Hand-over after the visit to a consumer brand that sells radio-control accessories and has them made under contract. They want a digital metal gear micro servo for landing-gear doors and for the auxiliary functions of model boats. Their present range has nothing this small that takes a two-cell supply. Expect 50,000 a year.

**Performance, at 7.4 V**
- 0.265 N m at stall, which is a 26.5 N pull at 10 mm radius; 0.09 N m held for long periods
- 750 degrees a second without load
- 180 degrees of travel, and no more than 1 degree of free play at the arm
- Supply 6.0 to 7.4 V, with the usual receiver pulse

**What it must fit**
- A 23 x 12 mm opening, with a relief at one end for the lead, and two 2 mm screws 27.7 mm apart
- 38 mm tall at most, with arm and arm screw; 15 g at most without lead and plug
- The brand's other arms: 21-tooth spline, 4.8 mm across, M2 screw. A plain arm comes in the box, and the modeller drills it for his pushrod
- A three-way receiver plug for 0.64 mm square pins at 2.54 mm, plus in the middle

**Surroundings and care**
It lives inside a fuselage or hull, in dust and damp air but out of spray. Modellers strip gears in crashes, so they must be able to change them with a small screwdriver.

**Price**
9 euros ex works, packed. They will drop features before they pay more.

**Maker**
An ordinary small-drives contractor: stamping, turning, milling, gear cutting down to module 0.3, plastics moulding, grinding and assembly. Outside suppliers do die casting, powder metal parts, heat treatment, plating, springs, circuit boards, motors and bearings.

**Design reasoning**

**1. Stall sets the loads**

A jammed door stalls the servo, so I size every part for 0.265 N m. On a pushrod at 10 mm that is 26.5 N. The 0.09 N m that must be held is a heating case for the motor.

**2. A narrow window for the ratio**

The opening leaves a body of 22.5 x 11.5 mm. A brushed motor 8 mm across and 13 mm long fits; it gives 2.4 mN m at stall and 22,000 rpm free. Taking 90% for each of four meshes, about 65% in all:
- torque needs at least 265 / (2.4 x 0.65) = 170 : 1
- speed allows at most 22,000 x 6 / 750 = 176 : 1

Tooth counts of 7:29, 8:32, 10:30 and 9:31 give 171 : 1.

Three stages would lose less, so about 152 : 1 would do. That is still 5.33 : 1 each, so 38 teeth against 7. At module 0.3, the finest hob, such a wheel is 11.6 mm across even with its teeth shifted inward, and the gear room is 10.1 mm wide. Hence four stages.

The pinions' teeth are shifted outward by 0.5 or 0.6 module, and the wheels' inward by as much. Seven teeth need 0.59 to escape undercut. The shift also brings the 32-tooth wheel from 10.2 to 9.84 mm across; without it, the wheel would not go in.

**3. Everything in line in 22.5 mm**

The motor stands upright at one end. Lying beside the position sensor, it would need 13 + 8.5 mm plus 1.8 mm of walls, 23.3 mm in all, which is longer than the opening.

The gears stack on two axes: a fixed 1.2 mm pin, 5.4 mm from the motor, and the output shaft, 6.0 mm further on. A third gear axis beside these has no room, since the wheels nearly fill the width. Gears A and C turn on the pin, and gear B turns on the output's own stem.

**4. Tooth load decides the metals**

| Wheel | Tooth force at stall | Face | Load per mm | Metal |
|---|---|---|---|---|
| A | 2.0 N | 0.8 mm | 2.5 N | brass |
| B | 6.7 N | 1.0 mm | 6.7 N | brass |
| C | 19 N | 1.4 mm | 14 N | tempered 42CrMo4 |
| Output | 265 / 4.65 = 57 N | 2.5 mm | 23 N | hardened 16MnCr5 |

Brass throughout would be cheaper to cut. But at the 6.7 N/mm that I allow it, the output wheel would be 8.5 mm wide, which alone makes the servo 40.3 mm tall, against 38. The three idle pinions are hardened 16MnCr5, because each of their teeth meets three to four times as often as those of the wheel it drives. The motor pinion, at less than 3 N/mm, is brass.

**5. Bearings only where the pushrod pulls**

The horn overhangs the case, so the output runs in two ball bearings: 5 x 8 x 2 in the turret and 1.5 x 6 x 2.5 in the deck, with centres 10.65 mm apart. The tooth force along its line of action is 61 N. If pushrod and teeth pull the same way, the upper bearing takes 41 + 41 = 82 N, against a static rating of about 120 N. The lower one takes most when they pull opposite ways: 35 N, against about 98 N. Gear B's push on the stem eases both a little, so I leave it out.

That 35 N, 5.85 mm from the root of the 1.97 mm stem, bends it to about 270 MPa, or 490 MPa with the notch effect of its 0.2 mm root radius; case-hardened 16MnCr5 yields at about 600 MPa even in its core. The price aim keeps the idle gears on greased plain bores with 0.03 mm of play, where ball bearings would be the alternative.

**6. Measuring the output without adding play**

A potentiometer driven by its own gear would add backlash to the reading. Mine sits below the lower bearing, on the output's axis. The stem ends in a flat, and the sensor's slit shaft springs onto it with 0.03 mm of grip.

**7. Stops beyond the working range**

A lug on the output wheel meets two shoulders in the turret at 97 degrees each side, 7 degrees past the controlled range. At stall it presses with 60 N on about 0.7 mm2, or 88 MPa. Plain damp nylon would yield, so the top cover is glass-filled PA6, which breaks at about 115 MPa when damp. A strike at full speed presses harder, so the stops are still to be tested; if they give way, the lug must be taller, and the upper bearing, only 0.2 mm above it, must move up with the turret.

**8. A case that opens at both ends**

A two-part case would bring electrics and gears in through the same opening. With three parts, the motor, sensor and board enter from below and the gears stack from above. Aluminium would hold the gear centres better, but about 2.4 cm3 of case would then weigh 3.6 g more and pass the 15 g limit. The middle case and bottom cover are PA6.

Moulded seats hold position within 0.1 mm. One half of each mould therefore forms all the seats that set gear centres, and damp air is dealt with by conditioning the nylon before gauging. Stepped lips at both seams locate the parts and slow dust.

Four 1.2 x 22 screws run from the base 4.7 mm into the top cover, where they form their own threads.

**9. Making, at 50,000 a year**

- Case parts and horn: injection moulded; the case's main walls are drafted, and the middle case is cored from both ends.
- Output gear: metal injection moulded in one piece with spline, stem and lug, then tapped, hardened and ground. A hob would cut through the lug.
- Other gears: turned and hobbed. Wheels press onto ground pinion spigots, 0.025 mm tight.
- Label and insulating pad: die-cut.
- Board: two layers, 19 x 9 x 0.8 mm, populated in a panel.
- Bought: motor, potentiometer, bearings, pin, screws, lead and plug.

**10. Assembly and service**

1. Press the wheels on their pinions, and the motor pinion on its shaft with an anvil behind it.
2. Press the pin and lower bearing into the middle case, and the upper bearing into the top cover.
3. Solder motor, potentiometer and the three-core lead to the board in a jig; glue this unit into the case from below.
4. Lay the lead in its notch and fit the bottom cover with its insulating pad; the cover's bead grips the lead.
5. Stack gears A, B and C with grease, then slide the output through gear B into the sensor.
6. Add the top cover and the four screws; test centre, travel and current; fit label, horn and horn screw.

To change gears, the modeller removes the horn and four screws and lifts the top cover. The same screws hold the bottom cover, which he must keep in place meanwhile.

**11. Check against the brief**

| Target | Verdict |
|---|---|
| 0.265 N m at stall | To be tested; 2.4 x 171 x 0.65 = 267 mN m, under 1% to spare |
| 26.5 N at 10 mm | To be tested; the plain arm ends at 23.3 / 2 = 11.65 mm, which leaves 1.65 mm beyond the centre of a hole at 10 mm, where a 21.3 mm arm would leave only 0.65 mm. The pull rests on the torque test, made with a pushrod in that hole |
| 0.09 N m held | To be tested; about 0.28 A, or 0.7 W in the 9 ohm winding |
| 750 degrees/s | To be tested; 771 from the motor's free speed, which gear drag above 2.7% of the motor's stall torque would bring under 750. Then, as for a lack of torque, the motor needs a winding of fewer turns, at more current |
| 180 degrees | Met by the mechanism, with 194 between the stops; to be tested with the controller's program, which sets the 180 |
| Play up to 1 degree | Not shown; estimate 0.9 at nominal centres, but axes 0.02 mm too far apart add 2 x 0.02 x tan 20° / 4.65, or 0.18 degrees, and miss it (last mesh, below) |
| 6.0 to 7.4 V, receiver pulse | To be tested with the controller's program |
| Opening | Met; 22.5 x 11.5 mm in 23 x 12 mm, and the lead leaves at one end, for the relief |
| Mounting screws | Met; 27.7 mm apart, in slotted 2.2 mm holes that leave a 2 mm screw 0.2 mm of play, where 2.0 mm holes would leave none |
| 38 mm tall | Met; 34.3 mm over the horn screw |
| 15 g | Met by calculation; 12 g is the design mass, and the pieces add up nearer 13 g |
| Spline and plug | Met; 21 teeth, 4.8 mm across, tapped M2; three sockets at 2.54 mm for 0.64 mm pins, plus in the middle |
| Dust and damp | To be tested; the shaft has no seal |
| Gears changed with a screwdriver | Met for gears A, B, C and the output; missed for the motor pinion, which is pressed on a motor that is glued in (12.2) |
| 50,000 a year | To be tested; moulding and hobbing suit the number, but cycle times are not worked out |
| 9 euros | Not costed, and open until quotes and assembly times are added up; served by plain idle bores, moulded case parts and the one-piece output gear |

Weak spots to settle before release:
- With seats within 0.1 mm, I expect the last mesh to be tight in about 1% of a lot. More backlash would break the play limit, so the current test sorts these out. Others will be too loose: closer seats, or output gears graded by tooth thickness, must cure both.
- No part on the board cuts a stall by itself. A jam puts 7.4² / 9 = 6 W into the motor, which bears it for seconds. When the output stays short of its commanded angle, the controller's program therefore drops the motor to its holding current, 0.28 A; a stiff door may then stop half way. I accept no release before the delay is set (12.1).
- A freshly charged two-cell pack gives 8.4 V and raises all stall loads by 14%: to 105 N on the upper bearing with the rod at 8 mm, under its 120 N, and to 100 MPa on the stops, whose test must include it.
- The horn's longer arms end at 11.65 mm, so 10 mm is the furthest useful hole. Nearer holes load the upper bearing more, 92 N at 8 mm; the leaflet sets 8 mm as the nearest.
- The motor pinion has only 0.36 mm of brass between bore and tooth roots. Pressing trials must show that it neither splits nor slips; otherwise it has to be steel.

**12. To do next**

Neither of these is in the model that follows yet. Both hold up its release, item 2 until the buyer has answered.

1. Stall delay: a heating test at 8.4 V has to set how long the motor may stall before the program drops it to 0.28 A.
2. Motor pinion: ask the buyer whether he wants the middle case, complete with electrics and pinion, as a spare that the four screws release. It would cost a large part of a new servo.

design.py (build123d, millimetres) builds the pieces and their assembly, and ends with product, the parts list, where each made piece names the folder of its shop programs. Its other words: bodies: what moves as one, the first standing still; joins: how the copies of a body hold; joints: a tree, each at 0 in the pose drawn; couples: gears, screws, belts and cables; cables: drawn only; order: each copy with the way it comes from, and how far; show: about six seconds of the product at work; stands: false if it is held, hung or bolted down; mounted: what a wall, door or bench holds; carries: the load of its use; yearly: how many are made in a year; spec: the ratings, loads, sizes and flows of such a product; drives: what moves each axis; tools: tool points with their payload; tolerances: datums, sizes and fits that matter, by piece. Part 1 of 2:

FILE: design.py
"""Digital micro servo: four metal spur stages, two ball bearings, 180 degrees, 0.265 N m at 7.4 V."""

import math
from collections import namedtuple

from build123d import *


# Case, in nylon; the top cover, which takes the stops and the screws' threads, is glass-filled.
# Heights count from the base; each case part has its origin in the middle of its lower face.
LENGTH, WIDTH, HEIGHT = 22.5, 11.5, 24.6
LOWER_SEAM, UPPER_SEAM = 6.1, 18.3
CORNER_R, EDGE_R, BLEND_R, CHEEK_R, SMALL_R, SEAM_BREAK = 0.9, 0.5, 0.35, 0.25, 0.2, 0.08
DRAFT, RUN_OUT = 0.6, 30  # degrees: of the walls, and of the ends of a blend
WALL, COVER_WALL, DECK, DECK_SUNK = 0.9, 0.7, 0.8, 0.7
DECK_TOP = UPPER_SEAM - DECK_SUNK
LIP_HEIGHT, LIP_WIDTH, LIP_PLAY, LIP_OPENING = 0.6, 0.6, 0.05, 4.4
REBATE, TONGUE_LONG, TONGUE_SHORT = 0.45, 16.0, 5.0
LEAD_IN, INSIDE_R, RIB = 0.3, 0.35, 0.55

# Mounting tabs, for a 23 x 12 micro servo bay and 2 mm screws
TAB_SPAN, TAB_UNDER, TAB_THICK = 31.8, 20.1, 2.3
TAB_PITCH, TAB_HOLE, TAB_SLOT = 27.7, 2.2, 1.2

# Turret, pinion lobe and label
TURRET_D, TURRET_TOP = 11.3, 27.9
RING_D, RING_TOP = 9.3, 28.8
LOBE_D, PIN_BOSS_D, PIN_BOSS_TOP = 5.7, 2.5, 28.7
TURRET_BORE, LOBE_BORE, SHAFT_HOLE = 9.9, 4.2, 5.4
LABEL_X, LABEL_SIZE, LABEL_R, LABEL_THICK = -7.1, (5.1, 9.3), 0.7, 0.1
LABEL_MARGIN, LABEL_SUNK = 0.1, 0.15

# Case screws, from below
SCREW_INSET, SCREW_HEAD_D, SCREW_HEAD_H = 1.3, 2.0, 1.0
RECESS, RECESS_DEPTH, RECESS_R = 2.5, 1.0, 1.1
SCREW_D, SCREW_LENGTH, SCREW_PITCH, SCREW_THREAD = 1.2, 22.0, 0.4, 6.0
SCREW_CLEAR, SCREW_PILOT, PILOT_DEPTH = 1.35, 0.95, 5.4
COLUMN_R, COVER_COLUMN_R = 1.3, 1.2
SCREW_GRID = (LENGTH - 2 * SCREW_INSET, WIDTH - 2 * SCREW_INSET, 2, 2)

# Gears, 171 : 1: 20 degree involutes. A wheel is shifted in as far as its pinion is shifted out, and its teeth are thinned
# for the backlash; a pinion's blank is turned under size by its topping, in modules, which leaves a land on each tooth.
Gear = namedtuple("Gear", "teeth shift topping backlash")
MODULE, PRESSURE_ANGLE = 0.3, 20  # all four stages take the finest hob
BACKLASH, FIRST_BACKLASH = 0.02, 0.03  # with the play of bores and journals, 0.9 degrees at the output
MOTOR_PINION, WHEEL_A = Gear(7, 0.6, 0.2, 0), Gear(29, -0.6, 0, FIRST_BACKLASH)
PINION_A, WHEEL_B = Gear(8, 0.6, 0.15, 0), Gear(32, -0.6, 0, BACKLASH)
PINION_B, WHEEL_C = Gear(10, 0.6, 0.1, 0), Gear(30, -0.6, 0, BACKLASH)
PINION_C, OUTPUT_WHEEL = Gear(9, 0.5, 0.1, 0), Gear(31, -0.5, 0, BACKLASH)
FACE_A, FACE_B, FACE_C, FACE_OUTPUT = 0.8, 1.0, 1.4, 2.5
OUTPUT_ROOT_R = 0.2  # the moulded output wheel takes its root radius from the mould, the other gears from the hob
SPIGOT_A, SPIGOT_B, SPIGOT_C, PRESS = 2.0, 2.6, 2.2, 0.025  # the spigots are ground h6, the wheels reamed H7
BORE_PLAY, UNIT_PLAY, BREAK = 0.03, 0.05, 0.1

# The three axes, on the centre line
OUTPUT_X = LENGTH / 2 - WIDTH / 2
PIN_X = OUTPUT_X - MODULE * (PINION_C.teeth + OUTPUT_WHEEL.teeth) / 2
MOTOR_X = PIN_X - MODULE * (MOTOR_PINION.teeth + WHEEL_A.teeth) / 2

# The gear stack: the underside of each wheel. Each thrust face has its end play, and the output can rise by its float;
# with all of these taken up the wrong way, neighbouring wheels are still 0.2 apart
DECK_GAP, WHEEL_GAP, OUTPUT_GAP, END_PLAY, OUTPUT_FLOAT = 0.2, 0.45, 0.3, 0.05, 0.1
WHEEL_A_Z = DECK_TOP + DECK_GAP
WHEEL_B_Z = WHEEL_A_Z + FACE_A + WHEEL_GAP
WHEEL_C_Z = WHEEL_B_Z + FACE_B + WHEEL_GAP
OUTPUT_Z = WHEEL_C_Z + FACE_C + OUTPUT_GAP
PINION_C_TOP = OUTPUT_Z + FACE_OUTPUT + 2 * OUTPUT_FLOAT
MOTOR_PINION_Z, MOTOR_PINION_FACE, MOTOR_PINION_BORE = DECK_TOP + END_PLAY, 1.3, 0.985
PIN_D, PIN_LENGTH, PIN_Z, PIN_SEAT_D = 1.2, 12.0, 15.8, 2.6

# Ball bearings MR85 and 601X: bore, outside, width, and the diameters at which the rings meet the balls.
# Each is pressed into its case part by the outer ring; the output's journals slide into both (g5).
Bearing = namedtuple("Bearing", "bore outside width inner_land outer_land")
UPPER_BEARING, LOWER_BEARING = Bearing(5.0, 8.0, 2.0, 5.8, 7.2), Bearing(1.5, 6.0, 2.5, 3.0, 4.8)
SEAT_PRESS, SEAT_ENTRY, JOURNAL_PLAY, BALL_TRACK, RING_GAP = 0.04, 0.04, 0.006, 0.1, 0.02
UPPER_BEARING_Z = RING_TOP - DECK - UPPER_BEARING.width
LOWER_BEARING_Z = DECK_TOP - LOWER_BEARING.width

# The seats that set the gears' centres are formed by one half of each mould, whose pins are trimmed to these bands at the first trial.
# The nylon is conditioned to room humidity before it is gauged and assembled.
SEAT_POSITION, BEARING_SEAT_BAND, PIN_SEAT_BAND, NOSE_SEAT_BAND = 0.1, [-0.045, 0.04], [-0.035, 0.03], [-0.03, 0.04]

# Output shaft: the 21-tooth micro servo spline, tapped M2, above; below, a stem that carries gear B,
# stands with its shoulder on the lower bearing, and ends in a flat for the potentiometer
SPLINE_TEETH, SPLINE_D, SPLINE_ROOT, SPLINE_LENGTH, SPLINE_TOP = 21, 4.8, 4.3, 2.9, 32.2
SPLINE_GRIP, COLLAR_D, TAP_DRILL, TAP_DEPTH, TAP_DRILL_DEPTH = 0.03, 5.7, 1.6, 4.4, 5.2
STEM_BORE, STEM_LEAD_IN, STEM_FLAT, FLAT_LENGTH = 2.0, 0.25, 1.1, 2.0
STEM_D, STEM_LENGTH = STEM_BORE - BORE_PLAY, OUTPUT_Z - DECK_TOP
TRAVEL, STOP_ANGLE = 180, 97
LUG_WIDTH, LUG_HEIGHT, LUG_REACH, STOP_GAP = 1.6, 1.1, 4.8, 0.2  # 0.7 mm2 bears on a stop: 88 MPa at stall
WHEEL_HUB_R, RIM_R, POCKET_DEPTH = 1.8, 3.2, 1.5

# Horn, whose arms the user drills for a pushrod, and its screw (JIS B 1111 M2 x 4)
HORN_ANGLE, HORN_TOP, HORN_THICK = -55, 33.6, 1.4
HORN_LONG, HORN_SHORT, LONG_ROOT, SHORT_ROOT, ARM_TAPER = 23.3, 18.8, 4.5, 4.2, 0.3
ARM_END_R, ARM_ROOT_R, HORN_EDGE_R = 1.8, 2.0, 0.45
HUB_D, HUB_Z, COUNTERBORE_D, COUNTERBORE_DEPTH = 6.9, 29.5, 4.1, 0.6
HORN_SCREW_HEAD_D, HORN_SCREW_HEAD_H, HORN_SCREW_TURN = 3.5, 1.3, 15
HORN_SCREW_D, HORN_SCREW_LENGTH, HORN_SCREW_PITCH, HORN_HOLE = 2.0, 4.0, 0.4, 2.2

# Motor, 8 x 13 with a 1 mm shaft; it bears on the underside of the deck
DECK_UNDER = DECK_TOP - DECK
MOTOR_D, MOTOR_LENGTH, MOTOR_CAP, MOTOR_SHAFT = 8.0, 13.0, 1.5, 1.0
MOTOR_NOSE_D, MOTOR_NOSE, NOSE_PLAY, MOTOR_TAIL_D, MOTOR_TAIL = 3.4, 0.6, 0.03, 2.6, 0.6
MOTOR_TAB, MOTOR_TAB_PITCH, GLUE_GAP, CRADLE_DEPTH = (0.25, 0.8), 4.6, 0.15, 3.0
ARMATURE_D, ARMATURE_LENGTH, AIR_GAP = 5.0, 8.5, 0.15
MOTOR_PEG_D, MOTOR_PEG_H, MOTOR_PEG_Y = 0.9, 0.5, 2.7
VOLTS, MOTOR_OHMS = 7.4, 9.0  # 3.2 mN m an ampere: 22,000 rpm free, 0.8 A and 2.4 mN m stalled

# Potentiometer, 5 kilohms, with a hollow shaft; it bears on the boss under the lower bearing, and its pilot centres it there
POT_TOP, POT_BOSS_D = LOWER_BEARING_Z - COVER_WALL, LOWER_BEARING.outside + 2 * COVER_WALL
POT_WIDTH, POT_BACK, POT_FRONT, POT_HEIGHT, POT_CHAMFER = 9.2, 4.1, 4.4, 3.2, 2.5
POT_PILOT_D, POT_PILOT, POT_KEY_X, POT_KEY_DEPTH = LOWER_BEARING.outer_land - UNIT_PLAY, 0.5, (-3.0, 1.4), 4.4
POT_ROTOR_D, POT_ROTOR_H, POT_ROTOR_Z, POT_SHAFT_D = 6.0, 1.0, -1.7, 2.6
JAW_LENGTH, JAW_GRIP, JAW_SLIT = 0.8, 0.03, 0.3
POT_LEG, POT_LEG_TIP, POT_LEG_X, POT_LEG_PITCH = (0.25, 1.2), 0.6, 1.8, 2.5

# Control board, its power parts downward and its logic upward, and its insulating pad
BOARD_SIZE, BOARD_THICK, BOARD_NOTCH, BOARD_NOTCH_R = (19.0, 9.0), 0.8, (1.1, 1.6), 0.5
BOARD_TOP = DECK_UNDER - MOTOR_LENGTH - MOTOR_TAIL
MOTOR_HOLE, POT_HOLE, WIRE_HOLE, LEG_PROUD = 1.1, 0.9, 0.7, 0.4
WIRE_PAD_X, WIRE_PAD_PITCH = 7.9, 1.6
LEDGE_PITCH, LEDGE_WIDTH, LEDGE_LAP, GUIDE_RAMP = 12.8, 0.8, 0.4, 1.2
PAD_SIZE, PAD_THICK = (15.0, 7.8), 0.5

# Lead and its JR plug: three sockets at 2.54 for 0.64 square pins
WIRE_D, WIRE_PITCH, GRIP = 0.9, 0.95, 0.2
NOTCH_WIDTH = 3 * WIRE_PITCH
PLUG_SIZE, PLUG_PITCH, PLUG_KEY = (14.0, 7.9, 2.7), 2.54, 0.7
CONTACT, CONTACT_LENGTH, CONTACT_PIN, PLUG_NOSE = 1.6, 11.0, 0.64, 0.8
CONTACT_X = PLUG_SIZE[0] - PLUG_NOSE - CONTACT_LENGTH

LEAD_Z, SWING_R = LOWER_SEAM + WIRE_D / 2, 3.9
HANK_X, HANK_Y, HANK_R, HANK_PITCH, HANK_DEGREES = 9.6, 18.4, 4.5, 1.05, 1305
TAIL_R, TAIL_RISE, PLUG_X, PLUG_Y = 6.0, 0.5, 6.0, 7.9

ON_FLOOR = (Align.CENTER, Align.CENTER, Align.MIN)
HANGING = (Align.CENTER, Align.CENTER, Align.MAX)
FORWARD = (Align.MIN, Align.CENTER, Align.CENTER)


def polar(radius, degrees):
    return radius * math.cos(math.radians(degrees)), radius * math.sin(math.radians(degrees))


def tip_diameter(gear):
    return MODULE * (gear.teeth + 2 + 2 * gear.shift - 2 * gear.topping)


def rims(part, z, radius, x=0.0):
    """The circular edges of that radius at height z, about an axis on the centre line."""
    return [e for e in part.edges().filter_by(GeomType.CIRCLE) if abs(e.radius - radius) < 0.02 and (e.arc_center - Vector(x, 0, z)).length < 0.001]


def facing(gear, tooth, way):
    """The turn that points a tooth, or a gap, of a gear along way (0 or 180 degrees)."""
    return (0, 0, way if tooth else way + 180 / gear.teeth)


def toothed(gear, root_r=0.0):
    """The outline of a spur gear, with a tooth on +x and that radius at the foot of each flank."""
    alpha = math.radians(PRESSURE_ANGLE)
    pitch = MODULE * gear.teeth / 2
    base, tip = pitch * math.cos(alpha), tip_diameter(gear) / 2
    root = pitch + MODULE * (gear.shift - 1.25)
    thickness = MODULE * (math.pi / 2 + 2 * gear.shift * math.tan(alpha)) - gear.backlash

    def half_angle(radius):
        roll = math.acos(min(base / radius, 1))
        return math.degrees(thickness / (2 * pitch) + math.tan(alpha) - alpha - math.tan(roll) + roll)

    radii = [root + (tip - root) * k / 5 for k in range(6)]
    step = 360 / gear.teeth
    with BuildSketch() as outline:
        with BuildLine():
            for middle in (k * step for k in range(gear.teeth)):
                rising = [polar(r, middle - half_angle(r)) for r in radii]
                falling = [polar(r, middle + half_angle(r)) for r in reversed(radii)]
                Spline(rising)
                ThreePointArc(rising[-1], polar(tip, middle), falling[0])
                Spline(falling)
                ThreePointArc(falling[-1], polar(root, middle + step / 2), polar(root, middle + step - half_angle(root)))
        make_face()
        if root_r:
            fillet([v for v in outline.vertices() if Vector(v).length < root + 0.001], root_r)
    return outline.sketch


def serrated(under=0.0):
    """The outline of the output spline, so much under size, with a tooth on +x."""
    step = 360 / SPLINE_TEETH
    tooth = [(SPLINE_ROOT, -0.38), (SPLINE_D, -0.12), (SPLINE_D, 0.12), (SPLINE_ROOT, 0.38)]
    with BuildSketch() as outline:
        Polygon(*[polar((d - under) / 2, (k + part) * step) for k in range(SPLINE_TEETH) for d, part in tooth], align=None)
    return outline.sketch


def room(wall, column_r, corner_r=INSIDE_R):
    """The inside of a case part: its walls, and a column round each screw."""
    with BuildSketch() as outline:
        Rectangle(LENGTH - 2 * wall, WIDTH - 2 * wall)
        with GridLocations(LENGTH, WIDTH, 2, 2):
            RectangleRounded(2 * (SCREW_INSET + column_r), 2 * (SCREW_INSET + column_r), column_r, mode=Mode.SUBTRACT)
        at_walls = [v for v in outline.vertices() if abs(v.X) > LENGTH / 2 - wall - 0.001 or abs(v.Y) > WIDTH / 2 - wall - 0.001]
        fillet(at_walls, corner_r)
    return outline.sketch


def drafted_room(wall, column_r, depth):
    """That inside as a core, which narrows from z = 0 up to its depth."""
    with BuildPart() as core:
        extrude(room(wall, column_r), amount=depth)
        draft(core.faces().sort_by(Axis.Z)[1:-1], Plane.XY, DRAFT)
        fillet(core.edges().group_by(Axis.Z)[-1], SMALL_R)
    return core.part


def tongues(play):
    """Where the bottom cover's lips enter the middle case: along both sides and the motor end."""
    reach = 2 * (REBATE + play)
    with BuildSketch() as outline:
        Rectangle(TONGUE_LONG - 2 * play, WIDTH - reach)
        with Locations((-LENGTH / 4, 0)):
            Rectangle(LENGTH / 2 - reach, TONGUE_SHORT - 2 * play)
    return outline.sketch


def make_bottom_cover():
    with BuildPart() as cover:
        with BuildSketch(Plane.XY.offset(LOWER_SEAM).reverse()):
            RectangleRounded(LENGTH, WIDTH, CORNER_R)
        extrude(amount=LOWER_SEAM, taper=DRAFT)
        # Lips
        extrude(Plane.XY.offset(LOWER_SEAM) * tongues(LIP_PLAY), amount=LIP_HEIGHT - BREAK)
        # The room for the board, with a step over each screw recess
        step_z = RECESS_DEPTH + DECK
        with Locations(Location((0, 0, LOWER_SEAM + LIP_HEIGHT), (180, 0, 0))):
            add(drafted_room(WALL, COLUMN_R, LOWER_SEAM + LIP_HEIGHT - WALL), mode=Mode.SUBTRACT)
        with BuildSketch(Plane.XY.offset(WALL)):
            with GridLocations(LENGTH, WIDTH, 2, 2):
                RectangleRounded(2 * (RECESS + COVER_WALL), 2 * (RECESS + COVER_WALL), RECESS_R + COVER_WALL)
            RectangleRounded(LENGTH - WALL, WIDTH - WALL, CORNER_R, mode=Mode.INTERSECT)
        extrude(amount=step_z - WALL)
        # Recesses for the screws' heads, with rounded cheeks
        with BuildSketch():
            with GridLocations(LENGTH, WIDTH, 2, 2):
                RectangleRounded(2 * RECESS, 2 * RECESS, RECESS_R)
        extrude(amount=RECESS_DEPTH, mode=Mode.SUBTRACT)
        cheeks = [e for e in cover.edges().filter_by(GeomType.LINE) if abs(e.center().Z - RECESS_DEPTH / 2) < 0.001]
        fillet([e for e in cheeks if abs(e.center().X) > LENGTH / 2 - SMALL_R or abs(e.center().Y) > WIDTH / 2 - SMALL_R], CHEEK_R)
        fillet(cover.edges().group_by(Axis.Z)[0], SMALL_R)
        # Four ribs, whose ramps centre the board and whose ledges carry it
        edge, ledge_z = BOARD_SIZE[1] / 2, BOARD_TOP - BOARD_THICK
        rib = [(edge - LEDGE_LAP, WALL), (edge - LEDGE_LAP, ledge_z), (edge + UNIT_PLAY, ledge_z), (edge + UNIT_PLAY, BOARD_TOP),
               (WIDTH / 2 - COVER_WALL, BOARD_TOP + GUIDE_RAMP), (WIDTH / 2 - COVER_WALL, WALL)]
        with BuildSketch(Plane.YZ.offset(LEDGE_PITCH / 2), Plane.YZ.offset(-LEDGE_PITCH / 2)):
            Polygon(*rib[::-1], align=None)
            mirror(about=Plane.YZ)
        extrude(amount=LEDGE_WIDTH / 2, both=True)
        # The bead that bites into the lead's insulation in the notch and takes the pull off its solder joints
        with Locations((LENGTH / 2 - WALL / 2, 0, LOWER_SEAM)):
            Cylinder(GRIP, NOTCH_WIDTH - 2 * LIP_PLAY, rotation=(90, 0, 0))
        with GridLocations(*SCREW_GRID):
            Cylinder(SCREW_CLEAR / 2, LOWER_SEAM, align=ON_FLOOR, mode=Mode.SUBTRACT)
    return cover.part


def make_middle_case():
    top, deck, under = UPPER_SEAM - LOWER_SEAM, DECK_TOP - LOWER_SEAM, DECK_UNDER - LOWER_SEAM
    cradle, pot_seat = under - CRADLE_DEPTH, POT_TOP - LOWER_SEAM
    bore_r, partition_x = (MOTOR_D + GLUE_GAP) / 2, OUTPUT_X - POT_BACK - GLUE_GAP
    seat_r = (LOWER_BEARING.outside - SEAT_PRESS) / 2
    with BuildPart() as case:
        with BuildSketch():
            RectangleRounded(LENGTH, WIDTH, CORNER_R)
        extrude(amount=top, taper=DRAFT)
        chamfer(case.edges().group_by(Axis.Z)[0] + case.edges().group_by(Axis.Z)[-1], SEAM_BREAK)
        add(drafted_room(WALL, COLUMN_R, under), mode=Mode.SUBTRACT)
        extrude(tongues(0), amount=LIP_HEIGHT, mode=Mode.SUBTRACT)
        # The well that the gears stand in
        extrude(Plane.XY.offset(deck) * room(WALL + BREAK, COLUMN_R, SMALL_R), amount=DECK_SUNK, mode=Mode.SUBTRACT)
        # The partition, with the spine that carries the gear pin; a cradle and three ribs hold the motor
        with BuildSketch(Plane.XY.offset(cradle)):
            with Locations((MOTOR_X, 0)):
                Circle(bore_r + RIB)
                with Locations((bore_r / 2, 0)):
                    Rectangle(LENGTH, WIDTH, align=(Align.MAX, Align.CENTER), mode=Mode.SUBTRACT)
                Rectangle(RIB, WIDTH - WALL)
                Rectangle(MOTOR_X + LENGTH / 2 - WALL / 2, RIB, align=(Align.MAX, Align.CENTER))
            with Locations((partition_x, 0)):
                Rectangle(RIB, WIDTH - WALL, align=(Align.MAX, Align.CENTER))
                Rectangle(partition_x - MOTOR_X, PIN_SEAT_D, align=(Align.MAX, Align.CENTER))
            with Locations((MOTOR_X, 0)):
                Circle(bore_r, mode=Mode.SUBTRACT)
        extrude(amount=CRADLE_DEPTH)
        # Four ribs key the potentiometer
        with BuildSketch(Plane.XY.offset(under)):
            with Locations(*[(OUTPUT_X + x, 0) for x in POT_KEY_X]):
                Rectangle(RIB, WIDTH - WALL)
                Rectangle(RIB, POT_WIDTH + GLUE_GAP, mode=Mode.SUBTRACT)
        extrude(amount=-POT_KEY_DEPTH)
        with Locations((MOTOR_X, 0, cradle)):
            Cone(bore_r + SMALL_R, bore_r, 2 * LEAD_IN, align=ON_FLOOR, mode=Mode.SUBTRACT)
        # The peg that clocks the motor, and the hole that centres its nose
        with Locations((MOTOR_X, MOTOR_PEG_Y, under)):
            Cone(MOTOR_PEG_D / 2 - BREAK, MOTOR_PEG_D / 2, MOTOR_PEG_H, align=HANGING)
        with Locations((MOTOR_X, 0, under)):
            Cylinder((MOTOR_NOSE_D + NOSE_PLAY) / 2, DECK, align=ON_FLOOR, mode=Mode.SUBTRACT)
        # The lower bearing's seat, tied to the spine, whose shoulder bears on the outer ring only and takes the potentiometer's pilot
        with Locations((OUTPUT_X, 0, pot_seat)):
            Cylinder(POT_BOSS_D / 2, under - pot_seat, align=ON_FLOOR)
        fillet(rims(case, under, POT_BOSS_D / 2, OUTPUT_X), SMALL_R)
        with Locations(((partition_x + OUTPUT_X) / 2, 0, pot_seat)):
            Box(OUTPUT_X - partition_x, PIN_SEAT_D, under - pot_seat, align=ON_FLOOR)
        with Locations((OUTPUT_X, 0, deck)):
            CounterBoreHole(LOWER_BEARING.outer_land / 2, seat_r, LOWER_BEARING.width, deck - pot_seat)
        chamfer(rims(case, deck, seat_r, OUTPUT_X), LEAD_IN)
        # The thrust boss and the seat of the gear pin
        thrust = WHEEL_A_Z - END_PLAY - LOWER_SEAM
        with Locations((PIN_X, 0, thrust)):
            Cylinder(PIN_SEAT_D / 2, thrust - deck, align=HANGING)
            Cylinder((PIN_D - SEAT_PRESS) / 2, thrust - (PIN_Z - LOWER_SEAM), align=HANGING, mode=Mode.SUBTRACT)
        chamfer(rims(case, thrust, (PIN_D - SEAT_PRESS) / 2, PIN_X), SMALL_R)
        # The lip that locates the top cover, open where wheel A passes
        lip = COVER_WALL + LIP_PLAY + LIP_WIDTH
        with BuildSketch(Plane.XY.offset(deck)):
            add(room(COVER_WALL + LIP_PLAY, COVER_COLUMN_R + LIP_PLAY))
            Rectangle(LENGTH - 2 * lip, WIDTH - 2 * lip, mode=Mode.SUBTRACT)
            with Locations((PIN_X, 0)):
                Rectangle(LIP_OPENING, WIDTH, mode=Mode.SUBTRACT)
        extrude(amount=DECK_SUNK + LIP_HEIGHT - BREAK)
        with GridLocations(*SCREW_GRID):
            Cylinder(SCREW_CLEAR / 2, top, align=ON_FLOOR, mode=Mode.SUBTRACT)
        # The notch for the lead
        with Locations((LENGTH / 2, 0, 0)):
            Box(3 * WALL, NOTCH_WIDTH, WIRE_D, align=ON_FLOOR, mode=Mode.SUBTRACT)
    return case.part


def stop_shoulders():
    """The two shoulders in the turret that the output gear's lug meets."""
    with BuildSketch() as outline:
        Circle(TURRET_BORE / 2 + COVER_WALL / 2)
        Circle(UPPER_BEARING.outside / 2 + SEAT_ENTRY, mode=Mode.SUBTRACT)
        Rectangle(TURRET_D, TURRET_D, align=(Align.MIN, Align.CENTER), mode=Mode.SUBTRACT)
        for side in (1, -1):
            with Locations(Rot(0, 0, side * STOP_ANGLE)):
                Rectangle(TURRET_D, LUG_WIDTH, align=(Align.MIN, Align.CENTER), mode=Mode.SUBTRACT)
        Rectangle(2 * TURRET_D, LOBE_BORE + 2 * SMALL_R, mode=Mode.SUBTRACT)
    return outline.sketch


def blend(section, radius, ground):
    """The concave blend round the foot of a wall that stands on z = 0. It runs out at the edge of the flat ground, a sketch."""
    with BuildPart() as foot:
        extrude(section, amount=2 * radius)
        Box(2 * TAB_SPAN, 2 * WIDTH, radius, align=HANGING)
        fillet([e for e in foot.edges().group_by(Axis.Z)[2] if section.distance_to(e) < 0.001], radius)
        extrude(ground, amount=1.5 * radius, taper=RUN_OUT, mode=Mode.INTERSECT)
    return foot.part


def tower_outline(under=0.0):
    """The turret and the lobe, so much under size, with a blend in each crease between them."""
    with BuildSketch() as outline:
        with Locations((OUTPUT_X, 0)):
            Circle(TURRET_D / 2 - under)
        with Locations(((PIN_X + OUTPUT_X) / 2, 0)):
            SlotCenterToCenter(OUTPUT_X - PIN_X, LOBE_D - 2 * under)
        fillet([v for v in outline.vertices() if PIN_X + BREAK < v.X < OUTPUT_X], EDGE_R + under)
    return outline.sketch


def make_top_cover():
    tab, deck, turret = TAB_UNDER - UPPER_SEAM, HEIGHT - UPPER_SEAM, TURRET_TOP - UPPER_SEAM
    ceiling, seat, ring = deck - WALL, UPPER_BEARING_Z - UPPER_SEAM, RING_TOP - UPPER_SEAM
    pin_boss, thrust = PIN_BOSS_TOP - UPPER_SEAM, PINION_C_TOP + END_PLAY - UPPER_SEAM
    seat_r = (UPPER_BEARING.outside - SEAT_PRESS) / 2
    # The end walls blend into the tabs, turret and lobe into the deck, and the ring and the pin's boss into the turret
    feet = [
        Pos(0, 0, tab + TAB_THICK) * blend(RectangleRounded(LENGTH - SEAM_BREAK, WIDTH - SEAM_BREAK, CORNER_R), BLEND_R, Rectangle(TAB_SPAN, WIDTH - EDGE_R)),
        Pos(0, 0, deck) * blend(tower_outline(SEAM_BREAK / 4), BLEND_R, Rectangle(LENGTH - 2 * (EDGE_R + BREAK), WIDTH - 2 * (EDGE_R + BREAK))),
        *[Pos(x, 0, turret) * blend(Circle(d / 2), SMALL_R, Rectangle(TURRET_D, TURRET_D)) for x, d in ((OUTPUT_X, RING_D), (PIN_X, PIN_BOSS_D))],
    ]
    with BuildPart() as tabs:
        with BuildSketch(Plane.XY.offset(tab)):
            RectangleRounded(TAB_SPAN, WIDTH, CORNER_R)
        extrude(amount=TAB_THICK, taper=DRAFT)
        with BuildSketch(Plane.XY.offset(tab)):
            with GridLocations(TAB_PITCH, 0, 2, 1):
                Circle(TAB_HOLE / 2)
            with GridLocations(TAB_SPAN, 0, 2, 1):
                Rectangle(TAB_SPAN - TAB_PITCH, TAB_SLOT)
        extrude(amount=TAB_THICK, mode=Mode.SUBTRACT)
        slot_edges = [e for e in tabs.edges().filter_by(GeomType.LINE) if abs(e.center().Z - tab - TAB_THICK / 2) < 0.001]
        fillet([e for e in slot_edges if abs(abs(e.center().Y) - TAB_SLOT / 2) < 0.001], CHEEK_R)
        fillet(tabs.edges().group_by(Axis.Z)[-1], SMALL_R)
    with BuildPart() as tower:
        foot = Plane.XY.offset(deck - EDGE_R - BREAK)
        extrude(foot * tower_outline(), amount=turret - foot.origin.Z)
        draft(tower.faces().sort_by(Axis.Z)[1:-1], foot, DRAFT)
        fillet(tower.edges().group_by(Axis.Z)[-1], EDGE_R)
        with Locations((OUTPUT_X, 0, turret)):
            Cylinder(RING_D / 2, ring - turret, align=ON_FLOOR)
        with Locations((PIN_X, 0, turret)):
            Cylinder(PIN_BOSS_D / 2, pin_boss - turret, align=ON_FLOOR)
        fillet(rims(tower, ring, RING_D / 2, OUTPUT_X), BLEND_R)
        fillet(rims(tower, pin_boss, PIN_BOSS_D / 2, PIN_X), BLEND_R)
    with BuildPart() as cover:
        with BuildSketch(Plane.XY.offset(tab)) as outline:
            RectangleRounded(LENGTH, WIDTH, CORNER_R)
        extrude(amount=deck - tab, taper=DRAFT)
        fillet(cover.edges().group_by(Axis.Z)[-1], EDGE_R)
        extrude(outline.sketch, amount=-tab)
        add([tabs.part, tower.part, *feet])
        with BuildSketch(Plane.XY.offset(deck)):
            with Locations((LABEL_X, 0)):
                RectangleRounded(LABEL_SIZE[0] + 2 * LABEL_MARGIN, LABEL_SIZE[1] + 2 * LABEL_MARGIN, LABEL_R + LABEL_MARGIN)
        extrude(amount=-LABEL_SUNK, mode=Mode.SUBTRACT)
        # The gear room, the turret's bore and the lobe's
        add(drafted_room(COVER_WALL, COVER_COLUMN_R, ceiling), mode=Mode.SUBTRACT)
        with BuildSketch(Plane.XY.offset(seat)):
            with Locations((OUTPUT_X, 0)):
                Circle(TURRET_BORE / 2)
            with Locations(((PIN_X + OUTPUT_X) / 2, 0)):
                SlotCenterToCenter(OUTPUT_X - PIN_X, LOBE_BORE)
        extrude(amount=-seat, mode=Mode.SUBTRACT)
        # The stops, and the upper bearing's seat, whose shoulder bears on the outer ring only
        stop_z = OUTPUT_Z + FACE_OUTPUT + STOP_GAP - UPPER_SEAM
        extrude(Plane((OUTPUT_X, 0, stop_z)) * stop_shoulders(), amount=seat - stop_z)
        with Locations((OUTPUT_X, 0, seat)):
            Cylinder(seat_r, UPPER_BEARING.width, align=ON_FLOOR, mode=Mode.SUBTRACT)
            Cylinder(UPPER_BEARING.outer_land / 2, UPPER_BEARING.width + BREAK, align=ON_FLOOR, mode=Mode.SUBTRACT)
            Cylinder(SHAFT_HOLE / 2, ring - seat, align=ON_FLOOR, mode=Mode.SUBTRACT)
            Cone(UPPER_BEARING.outside / 2 + SEAT_ENTRY, seat_r, LEAD_IN, align=ON_FLOOR, mode=Mode.SUBTRACT)
        # The boss that takes the gear pin's upper end and gear C's thrust
        with Locations((PIN_X, 0, thrust)):
            Cylinder(PIN_SEAT_D / 2, seat - thrust, align=ON_FLOOR)
            Cylinder(PIN_D / 2, PIN_Z + PIN_LENGTH + SMALL_R - UPPER_SEAM - thrust, align=ON_FLOOR, mode=Mode.SUBTRACT)
        chamfer(rims(cover, thrust, PIN_D / 2, PIN_X), LEAD_IN)
        with GridLocations(*SCREW_GRID):
            Cylinder(SCREW_PILOT / 2, PILOT_DEPTH, align=ON_FLOOR, mode=Mode.SUBTRACT)
            Cone(SCREW_D / 2, SCREW_PILOT / 2, LEAD_IN, align=ON_FLOOR, mode=Mode.SUBTRACT)
    return cover.part


def make_label():
    with BuildPart() as label:
        with BuildSketch():
            RectangleRounded(*LABEL_SIZE, LABEL_R)
        extrude(amount=LABEL_THICK)
    return label.part


def make_pad():
    with BuildPart() as pad:
        with BuildSketch():
            RectangleRounded(*PAD_SIZE, CORNER_R)
        extrude(amount=PAD_THICK)
    return pad.part


def make_horn():
    top = HORN_TOP - HUB_Z
    with BuildPart() as horn:
        with BuildSketch(Plane.XY.offset(top - HORN_THICK)) as arms:
            for turn, span, root in ((0, HORN_LONG, LONG_ROOT), (90, HORN_SHORT, SHORT_ROOT)):
                tip = root - ARM_TAPER
                half = [(-span / 2, tip / 2), (0, root / 2), (span / 2, tip / 2)]
                Polygon(*[(x, -y) for x, y in half], *reversed(half), rotation=turn)
            fillet([v for v in arms.vertices() if Vector(v).length > HUB_D], ARM_END_R)
            fillet([v for v in arms.vertices() if Vector(v).length < HUB_D / 2], ARM_ROOT_R)
        extrude(amount=HORN_THICK)
        fillet(horn.edges().group_by(Axis.Z)[0] + horn.edges().group_by(Axis.Z)[-1], HORN_EDGE_R)
        Cylinder(HUB_D / 2, top - HORN_THICK / 2, align=ON_FLOOR)
        fillet(rims(horn, 0, HUB_D / 2), SMALL_R)
        # The splined socket, under size so that it pushes on by hand and stays without play, with its lead-in
        extrude(serrated(SPLINE_GRIP), amount=SPLINE_TOP - HUB_Z, mode=Mode.SUBTRACT)
        Cone(SPLINE_D / 2 + BREAK, SPLINE_ROOT / 2 - BREAK, LEAD_IN + BREAK, align=ON_FLOOR, mode=Mode.SUBTRACT)
        with Locations((0, 0, top)):
            CounterBoreHole(HORN_HOLE / 2, COUNTERBORE_D / 2, COUNTERBORE_DEPTH)
    return horn.part


def make_output_gear(stock=0.0, hole=HORN_SCREW_D):
    """The gear with its shaft, in one; as moulded, it has stock on the stem and both journals, and a cored hole for the tap."""
    collar, top = UPPER_BEARING_Z - OUTPUT_FLOAT - OUTPUT_Z, SPLINE_TOP - OUTPUT_Z
    spline_z, flat_z = top - SPLINE_LENGTH, LOWER_BEARING_Z - OUTPUT_Z
    upper, lower = ((bearing.bore - JOURNAL_PLAY) / 2 + stock for bearing in (UPPER_BEARING, LOWER_BEARING))
    stem = STEM_D / 2 + stock
    with BuildPart() as gear:
        extrude(toothed(OUTPUT_WHEEL, OUTPUT_ROOT_R), amount=FACE_OUTPUT)
        with BuildSketch(Plane.XZ):
            Polygon((0, FACE_OUTPUT), (COLLAR_D / 2, FACE_OUTPUT), (COLLAR_D / 2, collar), (upper, collar), (upper, spline_z - LEAD_IN), (SPLINE_D / 2 + RING_GAP, spline_z), (0, spline_z), align=None)
        revolve(axis=Axis.Z)
        extrude(Location((0, 0, spline_z), (0, 0, HORN_ANGLE)) * serrated(), amount=SPLINE_LENGTH)
        with BuildSketch(Plane.XZ):
            Polygon((SPLINE_ROOT / 2 - BREAK, top), (SPLINE_D / 2 + BREAK, top - LEAD_IN - BREAK), (SPLINE_D / 2 + BREAK, top), align=None)
        revolve(axis=Axis.Z, mode=Mode.SUBTRACT)
        # The stop lug, rooted in the teeth that never mesh
        with BuildSketch():
            Rectangle(TURRET_D / 2, LUG_WIDTH, align=(Align.MIN, Align.CENTER))
            Circle(LUG_REACH, mode=Mode.INTERSECT)
        extrude(amount=FACE_OUTPUT + LUG_HEIGHT)
        # The wheel is cored out from below, for an even wall
        with BuildSketch():
            Circle(RIM_R)
            Circle(WHEEL_HUB_R, mode=Mode.SUBTRACT)
        extrude(amount=POCKET_DEPTH, mode=Mode.SUBTRACT)
        fillet(rims(gear, POCKET_DEPTH, RIM_R) + rims(gear, POCKET_DEPTH, WHEEL_HUB_R), INSIDE_R)
        # The stem, with a radius at its root, the lower journal, and the flat toward +y
        Cylinder(stem, STEM_LENGTH, align=HANGING)
        Cylinder(lower, FLAT_LENGTH - flat_z, align=HANGING)
        fillet(rims(gear, 0, stem), SMALL_R)
        with Locations((0, STEM_FLAT - LOWER_BEARING.bore / 2, flat_z)):
            Box(STEM_BORE, STEM_BORE, FLAT_LENGTH, align=(Align.CENTER, Align.MIN, Align.MAX), mode=Mode.SUBTRACT)
        chamfer(gear.edges().group_by(Axis.Z)[0], SMALL_R)
        with Locations((0, 0, top)):
            Cylinder(hole / 2, TAP_DEPTH, align=HANGING, mode=Mode.SUBTRACT)
            Cylinder(TAP_DRILL / 2, TAP_DRILL_DEPTH, align=HANGING, mode=Mode.SUBTRACT)
    return gear.part


def pressed_gear(gear, face, bore):
    """A plain gear, with a lead-in at the upper end of its bore."""
    with BuildPart() as disc:
        extrude(toothed(gear), amount=face)
        Hole(bore / 2)
        chamfer(rims(disc, face, bore / 2), BREAK)
    return disc.part


def make_motor_pinion():
    """It goes on lead-in first, until it is flush with the shaft's end."""
    return pressed_gear(MOTOR_PINION, MOTOR_PINION_FACE, MOTOR_PINION_BORE)


def make_wheel_a():
    return pressed_gear(WHEEL_A, FACE_A, SPIGOT_A)


def make_wheel_b():
    return pressed_gear(WHEEL_B, FACE_B, SPIGOT_B)


def make_wheel_c():
    return pressed_gear(WHEEL_C, FACE_C, SPIGOT_C)


# A pinion stands on z = 0 with its teeth; its spigot, below, is pressed into the wheel up to them.
# The bore's larger lead-in is where the pin or the stem enters
Pinion = namedtuple("Pinion", "gear face spigot_d spigot_length bore lower_lead_in upper_lead_in")
SHAPE_A = Pinion(PINION_A, WHEEL_C_Z - END_PLAY - WHEEL_A_Z - FACE_A, SPIGOT_A + PRESS, FACE_A, PIN_D + BORE_PLAY, BREAK, BREAK / 2)
SHAPE_B = Pinion(PINION_B, OUTPUT_Z - END_PLAY - WHEEL_B_Z - FACE_B, SPIGOT_B + PRESS, WHEEL_B_Z + FACE_B - DECK_TOP - END_PLAY, STEM_BORE, BREAK / 2, STEM_LEAD_IN)
SHAPE_C = Pinion(PINION_C, PINION_C_TOP - WHEEL_C_Z - FACE_C, SPIGOT_C + PRESS, FACE_C, PIN_D + BORE_PLAY, BREAK, BREAK / 2)


def pinion(shape):
    with BuildPart() as body:
        extrude(toothed(shape.gear), amount=shape.face)
        Cylinder(shape.spigot_d / 2, shape.spigot_length, align=HANGING)
        chamfer(rims(body, -shape.spigot_length, shape.spigot_d / 2), BREAK)
        Hole(shape.bore / 2)
        chamfer(rims(body, -shape.spigot_length, shape.bore / 2), shape.lower_lead_in)
        chamfer(rims(body, shape.face, shape.bore / 2), shape.upper_lead_in)
    return body.part


def make_pinion_a():
    return pinion(SHAPE_A)


def make_pinion_b():
    return pinion(SHAPE_B)


def make_pinion_c():
    return pinion(SHAPE_C)


# The board's holes, in the product's x and y
MOTOR_PADS = [(MOTOR_X + side * MOTOR_TAB_PITCH / 2, 0) for side in (-1, 1)]
POT_PADS = [(POT_LEG_X, k * POT_LEG_PITCH) for k in (1, 0, -1)]
WIRE_PADS = [(WIRE_PAD_X, k * WIRE_PAD_PITCH) for k in (1, 0, -1)]


def board_outline():
    with BuildSketch() as outline:
        Rectangle(*BOARD_SIZE)
        with GridLocations(*BOARD_SIZE, 2, 2):
            RectangleRounded(2 * BOARD_NOTCH[0], 2 * BOARD_NOTCH[1], BOARD_NOTCH_R, mode=Mode.SUBTRACT)
    return outline.sketch


def make_board():
    with BuildPart() as board:
        extrude(board_outline(), amount=BOARD_THICK)
        for pads, d in ((MOTOR_PADS, MOTOR_HOLE), (POT_PADS, POT_HOLE), (WIRE_PADS, WIRE_HOLE)):
            with Locations(*pads):
                Hole(d / 2)
    return board.part


def make_motor():
    """The can, from its front face down, with the brush cap and two solder tabs. The tail is open, so that an anvil backs the shaft while the pinion is pressed on."""
    with BuildPart() as motor:
        Cylinder(MOTOR_D / 2, MOTOR_LENGTH - MOTOR_CAP, align=HANGING)
        fillet(rims(motor, 0, MOTOR_D / 2), LEAD_IN)
        Cylinder(MOTOR_D / 2 - SMALL_R, MOTOR_LENGTH, align=HANGING)
        Cylinder(MOTOR_TAIL_D / 2, MOTOR_LENGTH + MOTOR_TAIL, align=HANGING)
        Cylinder(MOTOR_NOSE_D / 2, MOTOR_NOSE, align=ON_FLOOR)
        chamfer(rims(motor, MOTOR_NOSE, MOTOR_NOSE_D / 2), SMALL_R)
        with Locations((0, 0, -MOTOR_LENGTH)):
            with GridLocations(MOTOR_TAB_PITCH, 0, 2, 1):
                Box(*MOTOR_TAB, MOTOR_TAIL + BOARD_THICK + LEG_PROUD, align=HANGING)
        with Locations((0, 0, MOTOR_NOSE)):
            Cylinder((MOTOR_SHAFT + UNIT_PLAY) / 2, MOTOR_NOSE + MOTOR_LENGTH + MOTOR_TAIL, align=HANGING, mode=Mode.SUBTRACT)
        with Locations((0, 0, -MOTOR_CAP)):
            Cylinder(ARMATURE_D / 2 + AIR_GAP, ARMATURE_LENGTH + 2 * AIR_GAP, align=HANGING, mode=Mode.SUBTRACT)
        with Locations((0, MOTOR_PEG_Y, 0)):
            Hole((MOTOR_PEG_D + GLUE_GAP) / 2, MOTOR_PEG_H + BREAK)
    return motor.part


def make_motor_rotor():
    with BuildPart() as rotor:
        with Locations((0, 0, -MOTOR_LENGTH)):
            Cylinder(MOTOR_SHAFT / 2, MOTOR_LENGTH + MOTOR_PINION_Z + MOTOR_PINION_FACE - DECK_UNDER, align=ON_FLOOR)
        chamfer(rotor.edges().group_by(Axis.Z)[-1], BREAK)
        with Locations((0, 0, -MOTOR_CAP - AIR_GAP)):
            Cylinder(ARMATURE_D / 2, ARMATURE_LENGTH, align=HANGING)
    return rotor.part


def make_pot():
    """The housing, from its seating face down, with three legs that stand on the board by their shoulders and pass it with pointed tips."""
    shoulder = BOARD_TOP - POT_TOP
    point = shoulder - BOARD_THICK - LEG_PROUD
    half_leg = [(POT_LEG[1] / 2, -POT_HEIGHT), (POT_LEG[1] / 2, shoulder), (POT_LEG_TIP / 2, shoulder), (POT_LEG_TIP / 2, point + LEG_PROUD), (BREAK, point)]
    with BuildPart() as pot:
        with BuildSketch() as outline:
            with Locations((-POT_BACK, 0)):
                Rectangle(POT_BACK + POT_FRONT, POT_WIDTH, align=(Align.MIN, Align.CENTER))
            chamfer(outline.vertices().group_by(Axis.X)[-1], POT_CHAMFER)
        extrude(amount=-POT_HEIGHT)
        chamfer(pot.edges().group_by(Axis.Z)[-1], LEAD_IN)
        Cylinder(POT_PILOT_D / 2, POT_PILOT, align=ON_FLOOR)
        chamfer(rims(pot, POT_PILOT, POT_PILOT_D / 2), SMALL_R)
        with BuildSketch(Plane.YZ.offset(POT_LEG_X - OUTPUT_X)):
            with GridLocations(POT_LEG_PITCH, 0, 3, 1):
                Polygon(*[(-y, z) for y, z in half_leg], *reversed(half_leg), align=None)
        extrude(amount=POT_LEG[0] / 2, both=True)
        with Locations((0, 0, POT_PILOT)):
            Cylinder((POT_SHAFT_D + UNIT_PLAY) / 2, POT_PILOT + POT_HEIGHT, align=HANGING, mode=Mode.SUBTRACT)
        with Locations((0, 0, POT_ROTOR_Z + UNIT_PLAY)):
            Cylinder(POT_ROTOR_D / 2 + BREAK, POT_ROTOR_H + 2 * UNIT_PLAY, align=HANGING, mode=Mode.SUBTRACT)
    return pot.part


def flatted(round_play, flat_play):
    """A hole for the end of the output's stem, with its flat toward +y."""
    with BuildSketch() as outline:
        Circle((LOWER_BEARING.bore - JOURNAL_PLAY + round_play) / 2)
        with Locations((0, STEM_FLAT - LOWER_BEARING.bore / 2 + flat_play)):
            Rectangle(STEM_BORE, STEM_BORE, align=(Align.CENTER, Align.MIN), mode=Mode.SUBTRACT)
    return outline.sketch


def make_pot_shaft():
    """The hollow plastic shaft with the wiper's disc. It is slit, and its two jaws spring onto the stem's flat, which leaves no lost motion."""
    with BuildPart() as shaft:
        with Locations((0, 0, POT_PILOT)):
            Cylinder(POT_SHAFT_D / 2, POT_PILOT + POT_HEIGHT, align=HANGING)
        with Locations((0, 0, POT_ROTOR_Z)):
            Cylinder(POT_ROTOR_D / 2, POT_ROTOR_H, align=HANGING)
        extrude(Plane.XY.offset(POT_PILOT) * flatted(0, -JAW_GRIP), amount=-JAW_LENGTH, mode=Mode.SUBTRACT)
        extrude(Plane.XY.offset(POT_PILOT - JAW_LENGTH) * flatted(UNIT_PLAY, UNIT_PLAY), amount=-POT_HEIGHT, mode=Mode.SUBTRACT)
        with Locations((0, 0, POT_ROTOR_Z)):
            Box(POT_SHAFT_D, JAW_SLIT, POT_PILOT - POT_ROTOR_Z, align=ON_FLOOR, mode=Mode.SUBTRACT)
    return shaft.part


def inner_ring(bearing):
    with BuildPart() as ring:
        Cylinder(bearing.inner_land / 2, bearing.width, align=ON_FLOOR)
        with Locations((0, 0, bearing.width / 2)):
            Cylinder(bearing.outer_land / 2 + BALL_TRACK, bearing.width / 2)
        Hole(bearing.bore / 2)
    return ring.part


def outer_ring(bearing):
    with BuildPart() as ring:
        Cylinder(bearing.outside / 2, bearing.width, align=ON_FLOOR)
        chamfer(ring.edges().filter_by(GeomType.CIRCLE), BREAK / 2)
        Hole(bearing.outer_land / 2)
        with Locations((0, 0, bearing.width / 2)):
            Cylinder(bearing.outer_land / 2 + BALL_TRACK + RING_GAP, bearing.width / 2 + 2 * RING_GAP, mode=Mode.SUBTRACT)
    return ring.part


def make_upper_inner_ring():
    return inner_ring(UPPER_BEARING)


def make_upper_outer_ring():
    return outer_ring(UPPER_BEARING)


def make_lower_inner_ring():
    return inner_ring(LOWER_BEARING)


def make_lower_outer_ring():
    return outer_ring(LOWER_BEARING)


def make_gear_pin():
    with BuildPart() as pin:
        Cylinder(PIN_D / 2, PIN_LENGTH, align=ON_FLOOR)
        chamfer(pin.edges().filter_by(GeomType.CIRCLE), BREAK)
    return pin.part


def pan_head_screw(d, length, head_d, head_h):
    """A pan head screw with a cross recess."""
    with BuildPart() as screw:
        Cylinder(head_d / 2, head_h, align=ON_FLOOR)
        fillet(screw.edges().group_by(Axis.Z)[-1], 0.6 * head_h)
        Cylinder(d / 2, length, align=HANGING)
        chamfer(screw.edges().group_by(Axis.Z)[0], d / 8)
        for side in (Plane.XZ, Plane.YZ):
            with BuildSketch(side):
                Polygon((-0.12 * head_d, head_h / 10), (0.12 * head_d, head_h / 10), (0.33 * head_d, head_h), (-0.33 * head_d, head_h), align=None)
            extrude(amount=0.07 * head_d, both=True, mode=Mode.SUBTRACT)
        with Locations((0, 0, head_h)):
            Cone(0.08 * head_d, 0.19 * head_d, 0.8 * head_h, align=HANGING, mode=Mode.SUBTRACT)
    return screw.part


def make_case_screw():
    return pan_head_screw(SCREW_D, SCREW_LENGTH, SCREW_HEAD_D, SCREW_HEAD_H)


def make_horn_screw():
    return pan_head_screw(HORN_SCREW_D, HORN_SCREW_LENGTH, HORN_SCREW_HEAD_D, HORN_SCREW_HEAD_H)


def make_plug():
    """The housing along x, with the wires' end at x = 0. Two chamfered edges key it, and a latch in each window holds a contact."""
    length, width, height = PLUG_SIZE
    with BuildPart() as plug:
        Box(length, width, height, align=FORWARD)
        chamfer(plug.edges().filter_by(Axis.X).group_by(Axis.Z)[0], PLUG_KEY)
        with GridLocations(0, PLUG_PITCH, 1, 3):
            Box(length - PLUG_NOSE, CONTACT, CONTACT, align=FORWARD, mode=Mode.SUBTRACT)
            Box(length, WIRE_D, WIRE_D, align=FORWARD, mode=Mode.SUBTRACT)
        with BuildSketch():
            with Locations(*[(length / 2, k * PLUG_PITCH) for k in (-1, 0, 1)]):
                Rectangle(3 * CONTACT, CONTACT)
                Rectangle(3 * CONTACT, CONTACT - 2 * LEAD_IN, align=(Align.MAX, Align.CENTER), mode=Mode.SUBTRACT)
        extrude(amount=height / 2, mode=Mode.SUBTRACT)
    return plug.part


def make_contact():
    """A crimp socket along x: the barrel at x = 0, the box for the pin at the far end."""
    with BuildPart() as contact:
        with BuildSketch(Plane.YZ):
            Circle(CONTACT / 2 - BREAK)
        extrude(amount=CONTACT_LENGTH / 2)
        with BuildSketch(Plane.YZ.offset(CONTACT_LENGTH / 2)):
            Rectangle(CONTACT, CONTACT)
            Rectangle(CONTACT_PIN, CONTACT_PIN, mode=Mode.SUBTRACT)
        extrude(amount=CONTACT_LENGTH / 2)
    return contact.part

def ribbon():
    """Stations along the middle of the lead: x, y, z, its heading and slope, how far it has rolled on edge, and the pitch of its cores."""
    mouth, swing = LENGTH / 2 + SMALL_R, []
    for heading in (0, 45, 90, 135):
        x, y = polar(SWING_R, heading - 90)
        swing.append((mouth + x, SWING_R + y, LEAD_Z, heading, 0, 0, WIRE_PITCH))
    hank, floor_z = [], WIRE_PITCH + WIRE_D / 2
    for turned in range(0, HANK_DEGREES + 1, 45):
        radius = HANK_R + HANK_PITCH * turned / 360
        x, y = polar(radius, 225 - turned)
        height, fall = polar((LEAD_Z - floor_z) / 2, min(turned, 360) / 2)
        hank.append((HANK_X + x, HANK_Y + y, (LEAD_Z + floor_z) / 2 + height, 135 - turned, -fall / (2 * radius), 90, WIRE_PITCH))
    x, plug_z = hank[-1][0], PLUG_SIZE[1] / 2
    twist = ((swing[-1][0] + hank[0][0]) / 2, (swing[-1][1] + hank[0][1]) / 2, LEAD_Z, 135, 0, 45, WIRE_PITCH)
    return [*swing, twist, *hank,
            (x, PLUG_Y + TAIL_R, floor_z + TAIL_RISE, 270, TAIL_RISE / TAIL_R, 90, WIRE_PITCH),
            (x - TAIL_R, PLUG_Y, plug_z - TAIL_RISE, 180, TAIL_RISE / TAIL_R, 90, WIRE_PITCH + TAIL_RISE),
            (PLUG_X, PLUG_Y, plug_z, 180, 0, 90, PLUG_PITCH),
            (PLUG_X - CONTACT_X, PLUG_Y, plug_z, 180, 0, 90, PLUG_PITCH)]


def core(k):
    """The way of one core (k = 1, 0 or -1) from its hole in the board, through the notch, to its socket."""
    notch_x = LENGTH / 2 - WALL / 2
    points = [["case", [WIRE_PAD_X, k * WIRE_PAD_PITCH, z], [0, 0, 1]] for z in (BOARD_TOP, LEAD_Z - (notch_x - WIRE_PAD_X))]
    points.append(["case", [notch_x, k * WIRE_PITCH, LEAD_Z], [1, 0, 0]])
    for x, y, z, heading, slope, roll, pitch in ribbon():
        aside, up = polar(k * pitch, roll)
        place = Vector(x, y, z + up) + Vector(*polar(aside, heading + 90))
        points.append(["case", list(place), list(Vector(*polar(1, heading), slope).normalized())])
    return points


if __name__ == "__main__":
    case_screw, contact = make_case_screw(), make_contact()
    on_edge = Location((PLUG_X, PLUG_Y, PLUG_SIZE[1] / 2), (0, 0, 180)) * Rot(90, 0, 0)
    assembly = Compound(children=[
        Location((0, 0, LOWER_SEAM)) * make_middle_case(),  # Middle case-1
        Location((0, 0, 0)) * make_bottom_cover(),  # Bottom cover-1
        Location((0, 0, UPPER_SEAM)) * make_top_cover(),  # Top cover-1
        *[Location((0, 0, RECESS_DEPTH)) * place * Rot(180, 0, 0) * case_screw for place in GridLocations(*SCREW_GRID)],  # Case screw
        Location((LABEL_X, 0, HEIGHT - LABEL_SUNK)) * make_label(),  # Label-1
        Location((0, 0, WALL)) * make_pad(),  # Insulating pad-1
        Location((0, 0, BOARD_TOP), (180, 0, 0)) * make_board(),  # Control board-1
        Location((MOTOR_X, 0, DECK_UNDER)) * make_motor(),  # Motor-1
        Location((MOTOR_X, 0, DECK_UNDER)) * make_motor_rotor(),  # Motor rotor-1
        Location((MOTOR_X, 0, MOTOR_PINION_Z + MOTOR_PINION_FACE), (180, 0, 0)) * make_motor_pinion(),  # Motor pinion-1
        Location((PIN_X, 0, PIN_Z)) * make_gear_pin(),  # Gear pin-1
        Location((PIN_X, 0, WHEEL_A_Z), facing(WHEEL_A, False, 180)) * make_wheel_a(),  # Wheel A-1
        Location((PIN_X, 0, WHEEL_A_Z + FACE_A), facing(PINION_A, True, 0)) * make_pinion_a(),  # Pinion A-1
        Location((OUTPUT_X, 0, WHEEL_B_Z), facing(WHEEL_B, False, 180)) * make_wheel_b(),  # Wheel B-1
        Location((OUTPUT_X, 0, WHEEL_B_Z + FACE_B), facing(PINION_B, True, 180)) * make_pinion_b(),  # Pinion B-1
        Location((PIN_X, 0, WHEEL_C_Z), facing(WHEEL_C, False, 0)) * make_wheel_c(),  # Wheel C-1
        Location((PIN_X, 0, WHEEL_C_Z + FACE_C), facing(PINION_C, True, 0)) * make_pinion_c(),  # Pinion C-1
        Location((OUTPUT_X, 0, OUTPUT_Z)) * make_output_gear(),  # Output gear-1
        Location((OUTPUT_X, 0, UPPER_BEARING_Z)) * make_upper_inner_ring(),  # Upper bearing inner ring-1
        Location((OUTPUT_X, 0, UPPER_BEARING_Z)) * make_upper_outer_ring(),  # Upper bearing outer ring-1
        Location((OUTPUT_X, 0, LOWER_BEARING_Z)) * make_lower_inner_ring(),  # Lower bearing inner ring-1
        Location((OUTPUT_X, 0, LOWER_BEARING_Z)) * make_lower_outer_ring(),  # Lower bearing outer ring-1
        Location((OUTPUT_X, 0, POT_TOP)) * make_pot(),  # Potentiometer-1
        Location((OUTPUT_X, 0, POT_TOP)) * make_pot_shaft(),  # Potentiometer shaft-1
        Location((OUTPUT_X, 0, HUB_Z), (0, 0, HORN_ANGLE)) * make_horn(),  # Horn-1
        Location((OUTPUT_X, 0, HORN_TOP - COUNTERBORE_DEPTH), (0, 0, HORN_SCREW_TURN)) * make_horn_screw(),  # Horn screw-1
        on_edge * make_plug(),  # Plug-1
        *[on_edge * Pos(CONTACT_X, k * PLUG_PITCH, 0) * contact for k in (1, 0, -1)],  # Plug contact
    ])

UP, DOWN = [0, 0, 1], [0, 0, -1]
MOTOR = "brushed DC motor 8 x 13, 7.4 V, 22000 rpm, 2.4 mN m and 0.8 A at stall"
POT = "rotary potentiometer 5 kilohm, 220 degrees, hollow shaft for a 1.5 mm flatted stem"
PLUG = "JR servo plug, 3-way 2.54 mm, 3 A, with crimp sockets"
UPPER, LOWER = "ball bearing MR85 5x8x2", "ball bearing 601X 1.5x6x2.5"
PUSHROD_R, STALL_TORQUE = 10.0, 0.265
PUSHROD_AT = list(Vector(OUTPUT_X, 0, HORN_TOP - HORN_THICK / 2) + Vector(*polar(PUSHROD_R, HORN_ANGLE)))
PUSHROD_FORCE, PUSHROD_WAY = 1000 * STALL_TORQUE / PUSHROD_R, [*polar(1, HORN_ANGLE + 90), 0]
MIDDLE_SEATS = [(OUTPUT_X, DECK_UNDER, BEARING_SEAT_BAND), (PIN_X, DECK_UNDER, PIN_SEAT_BAND), (MOTOR_X, DECK_UNDER + DECK / 2, NOSE_SEAT_BAND)]
COVER_SEATS = [(OUTPUT_X, UPPER_BEARING_Z + UPPER_BEARING.width / 2, BEARING_SEAT_BAND), (PIN_X, UPPER_BEARING_Z, PIN_SEAT_BAND)]

product = {
    "name": "Digital metal gear micro servo",
    "yearly": 50000,
    "pieces": {
        "Top cover": {"folder": "top_cover", "material": "PA6-GF30", "finish": "#232328 plastic"},
        "Middle case": {"folder": "middle_case", "material": "PA6", "finish": "#232328 plastic"},
        "Bottom cover": {"folder": "bottom_cover", "material": "PA6", "finish": "#232328 plastic"},
        "Horn": {"folder": "horn", "material": "PA6", "finish": "#f0eff7 plastic"},
        "Label": {"folder": "label", "material": "PET", "finish": "#c3c0cc plastic"},
        "Insulating pad": {"folder": "insulating_pad", "material": "foam", "finish": "dark grey plastic"},
        "Control board": {"folder": "control_board", "material": "FR4", "finish": "green plastic"},
        "Motor pinion": {"folder": "motor_pinion", "material": "brass C360", "finish": "brass"},
        "Wheel A": {"folder": "wheel_a", "material": "brass C360", "finish": "brass"},
        "Wheel B": {"folder": "wheel_b", "material": "brass C360", "finish": "brass"},
        "Wheel C": {"folder": "wheel_c", "material": "alloy steel 42CrMo4", "finish": "steel"},
        "Pinion A": {"folder": "pinion_a", "material": "case-hardening steel 16MnCr5", "finish": "steel"},
        "Pinion B": {"folder": "pinion_b", "material": "case-hardening steel 16MnCr5", "finish": "steel"},
        "Pinion C": {"folder": "pinion_c", "material": "case-hardening steel 16MnCr5", "finish": "steel"},
        "Output gear": {"folder": "output_gear", "material": "case-hardening steel 16MnCr5", "finish": "steel",
                        "threads": [{"male": False, "d": HORN_SCREW_D, "pitch": HORN_SCREW_PITCH, "from": [0, 0, SPLINE_TOP - OUTPUT_Z], "to": [0, 0, SPLINE_TOP - OUTPUT_Z - TAP_DEPTH]}]},
        "Gear pin": {"bought": "hardened and ground steel pin 1.2 x 12", "material": "bearing steel 100Cr6", "finish": "steel"},
        "Motor": {"bought": MOTOR, "finish": "zinc steel", "grams": 2.5},
        "Motor rotor": {"bought": MOTOR, "finish": "copper", "grams": 0.7},
        "Potentiometer": {"bought": POT, "finish": "#3f9a5c plastic", "grams": 0.4},
        "Potentiometer shaft": {"bought": POT, "material": "acetal (POM)", "finish": "white plastic", "grams": 0.06},
        "Upper bearing inner ring": {"bought": UPPER, "material": "bearing steel 100Cr6", "finish": "steel", "grams": 0.12},
        "Upper bearing outer ring": {"bought": UPPER, "material": "bearing steel 100Cr6", "finish": "steel", "grams": 0.14},
        "Lower bearing inner ring": {"bought": LOWER, "material": "bearing steel 100Cr6", "finish": "steel", "grams": 0.13},
        "Lower bearing outer ring": {"bought": LOWER, "material": "bearing steel 100Cr6", "finish": "steel", "grams": 0.18},
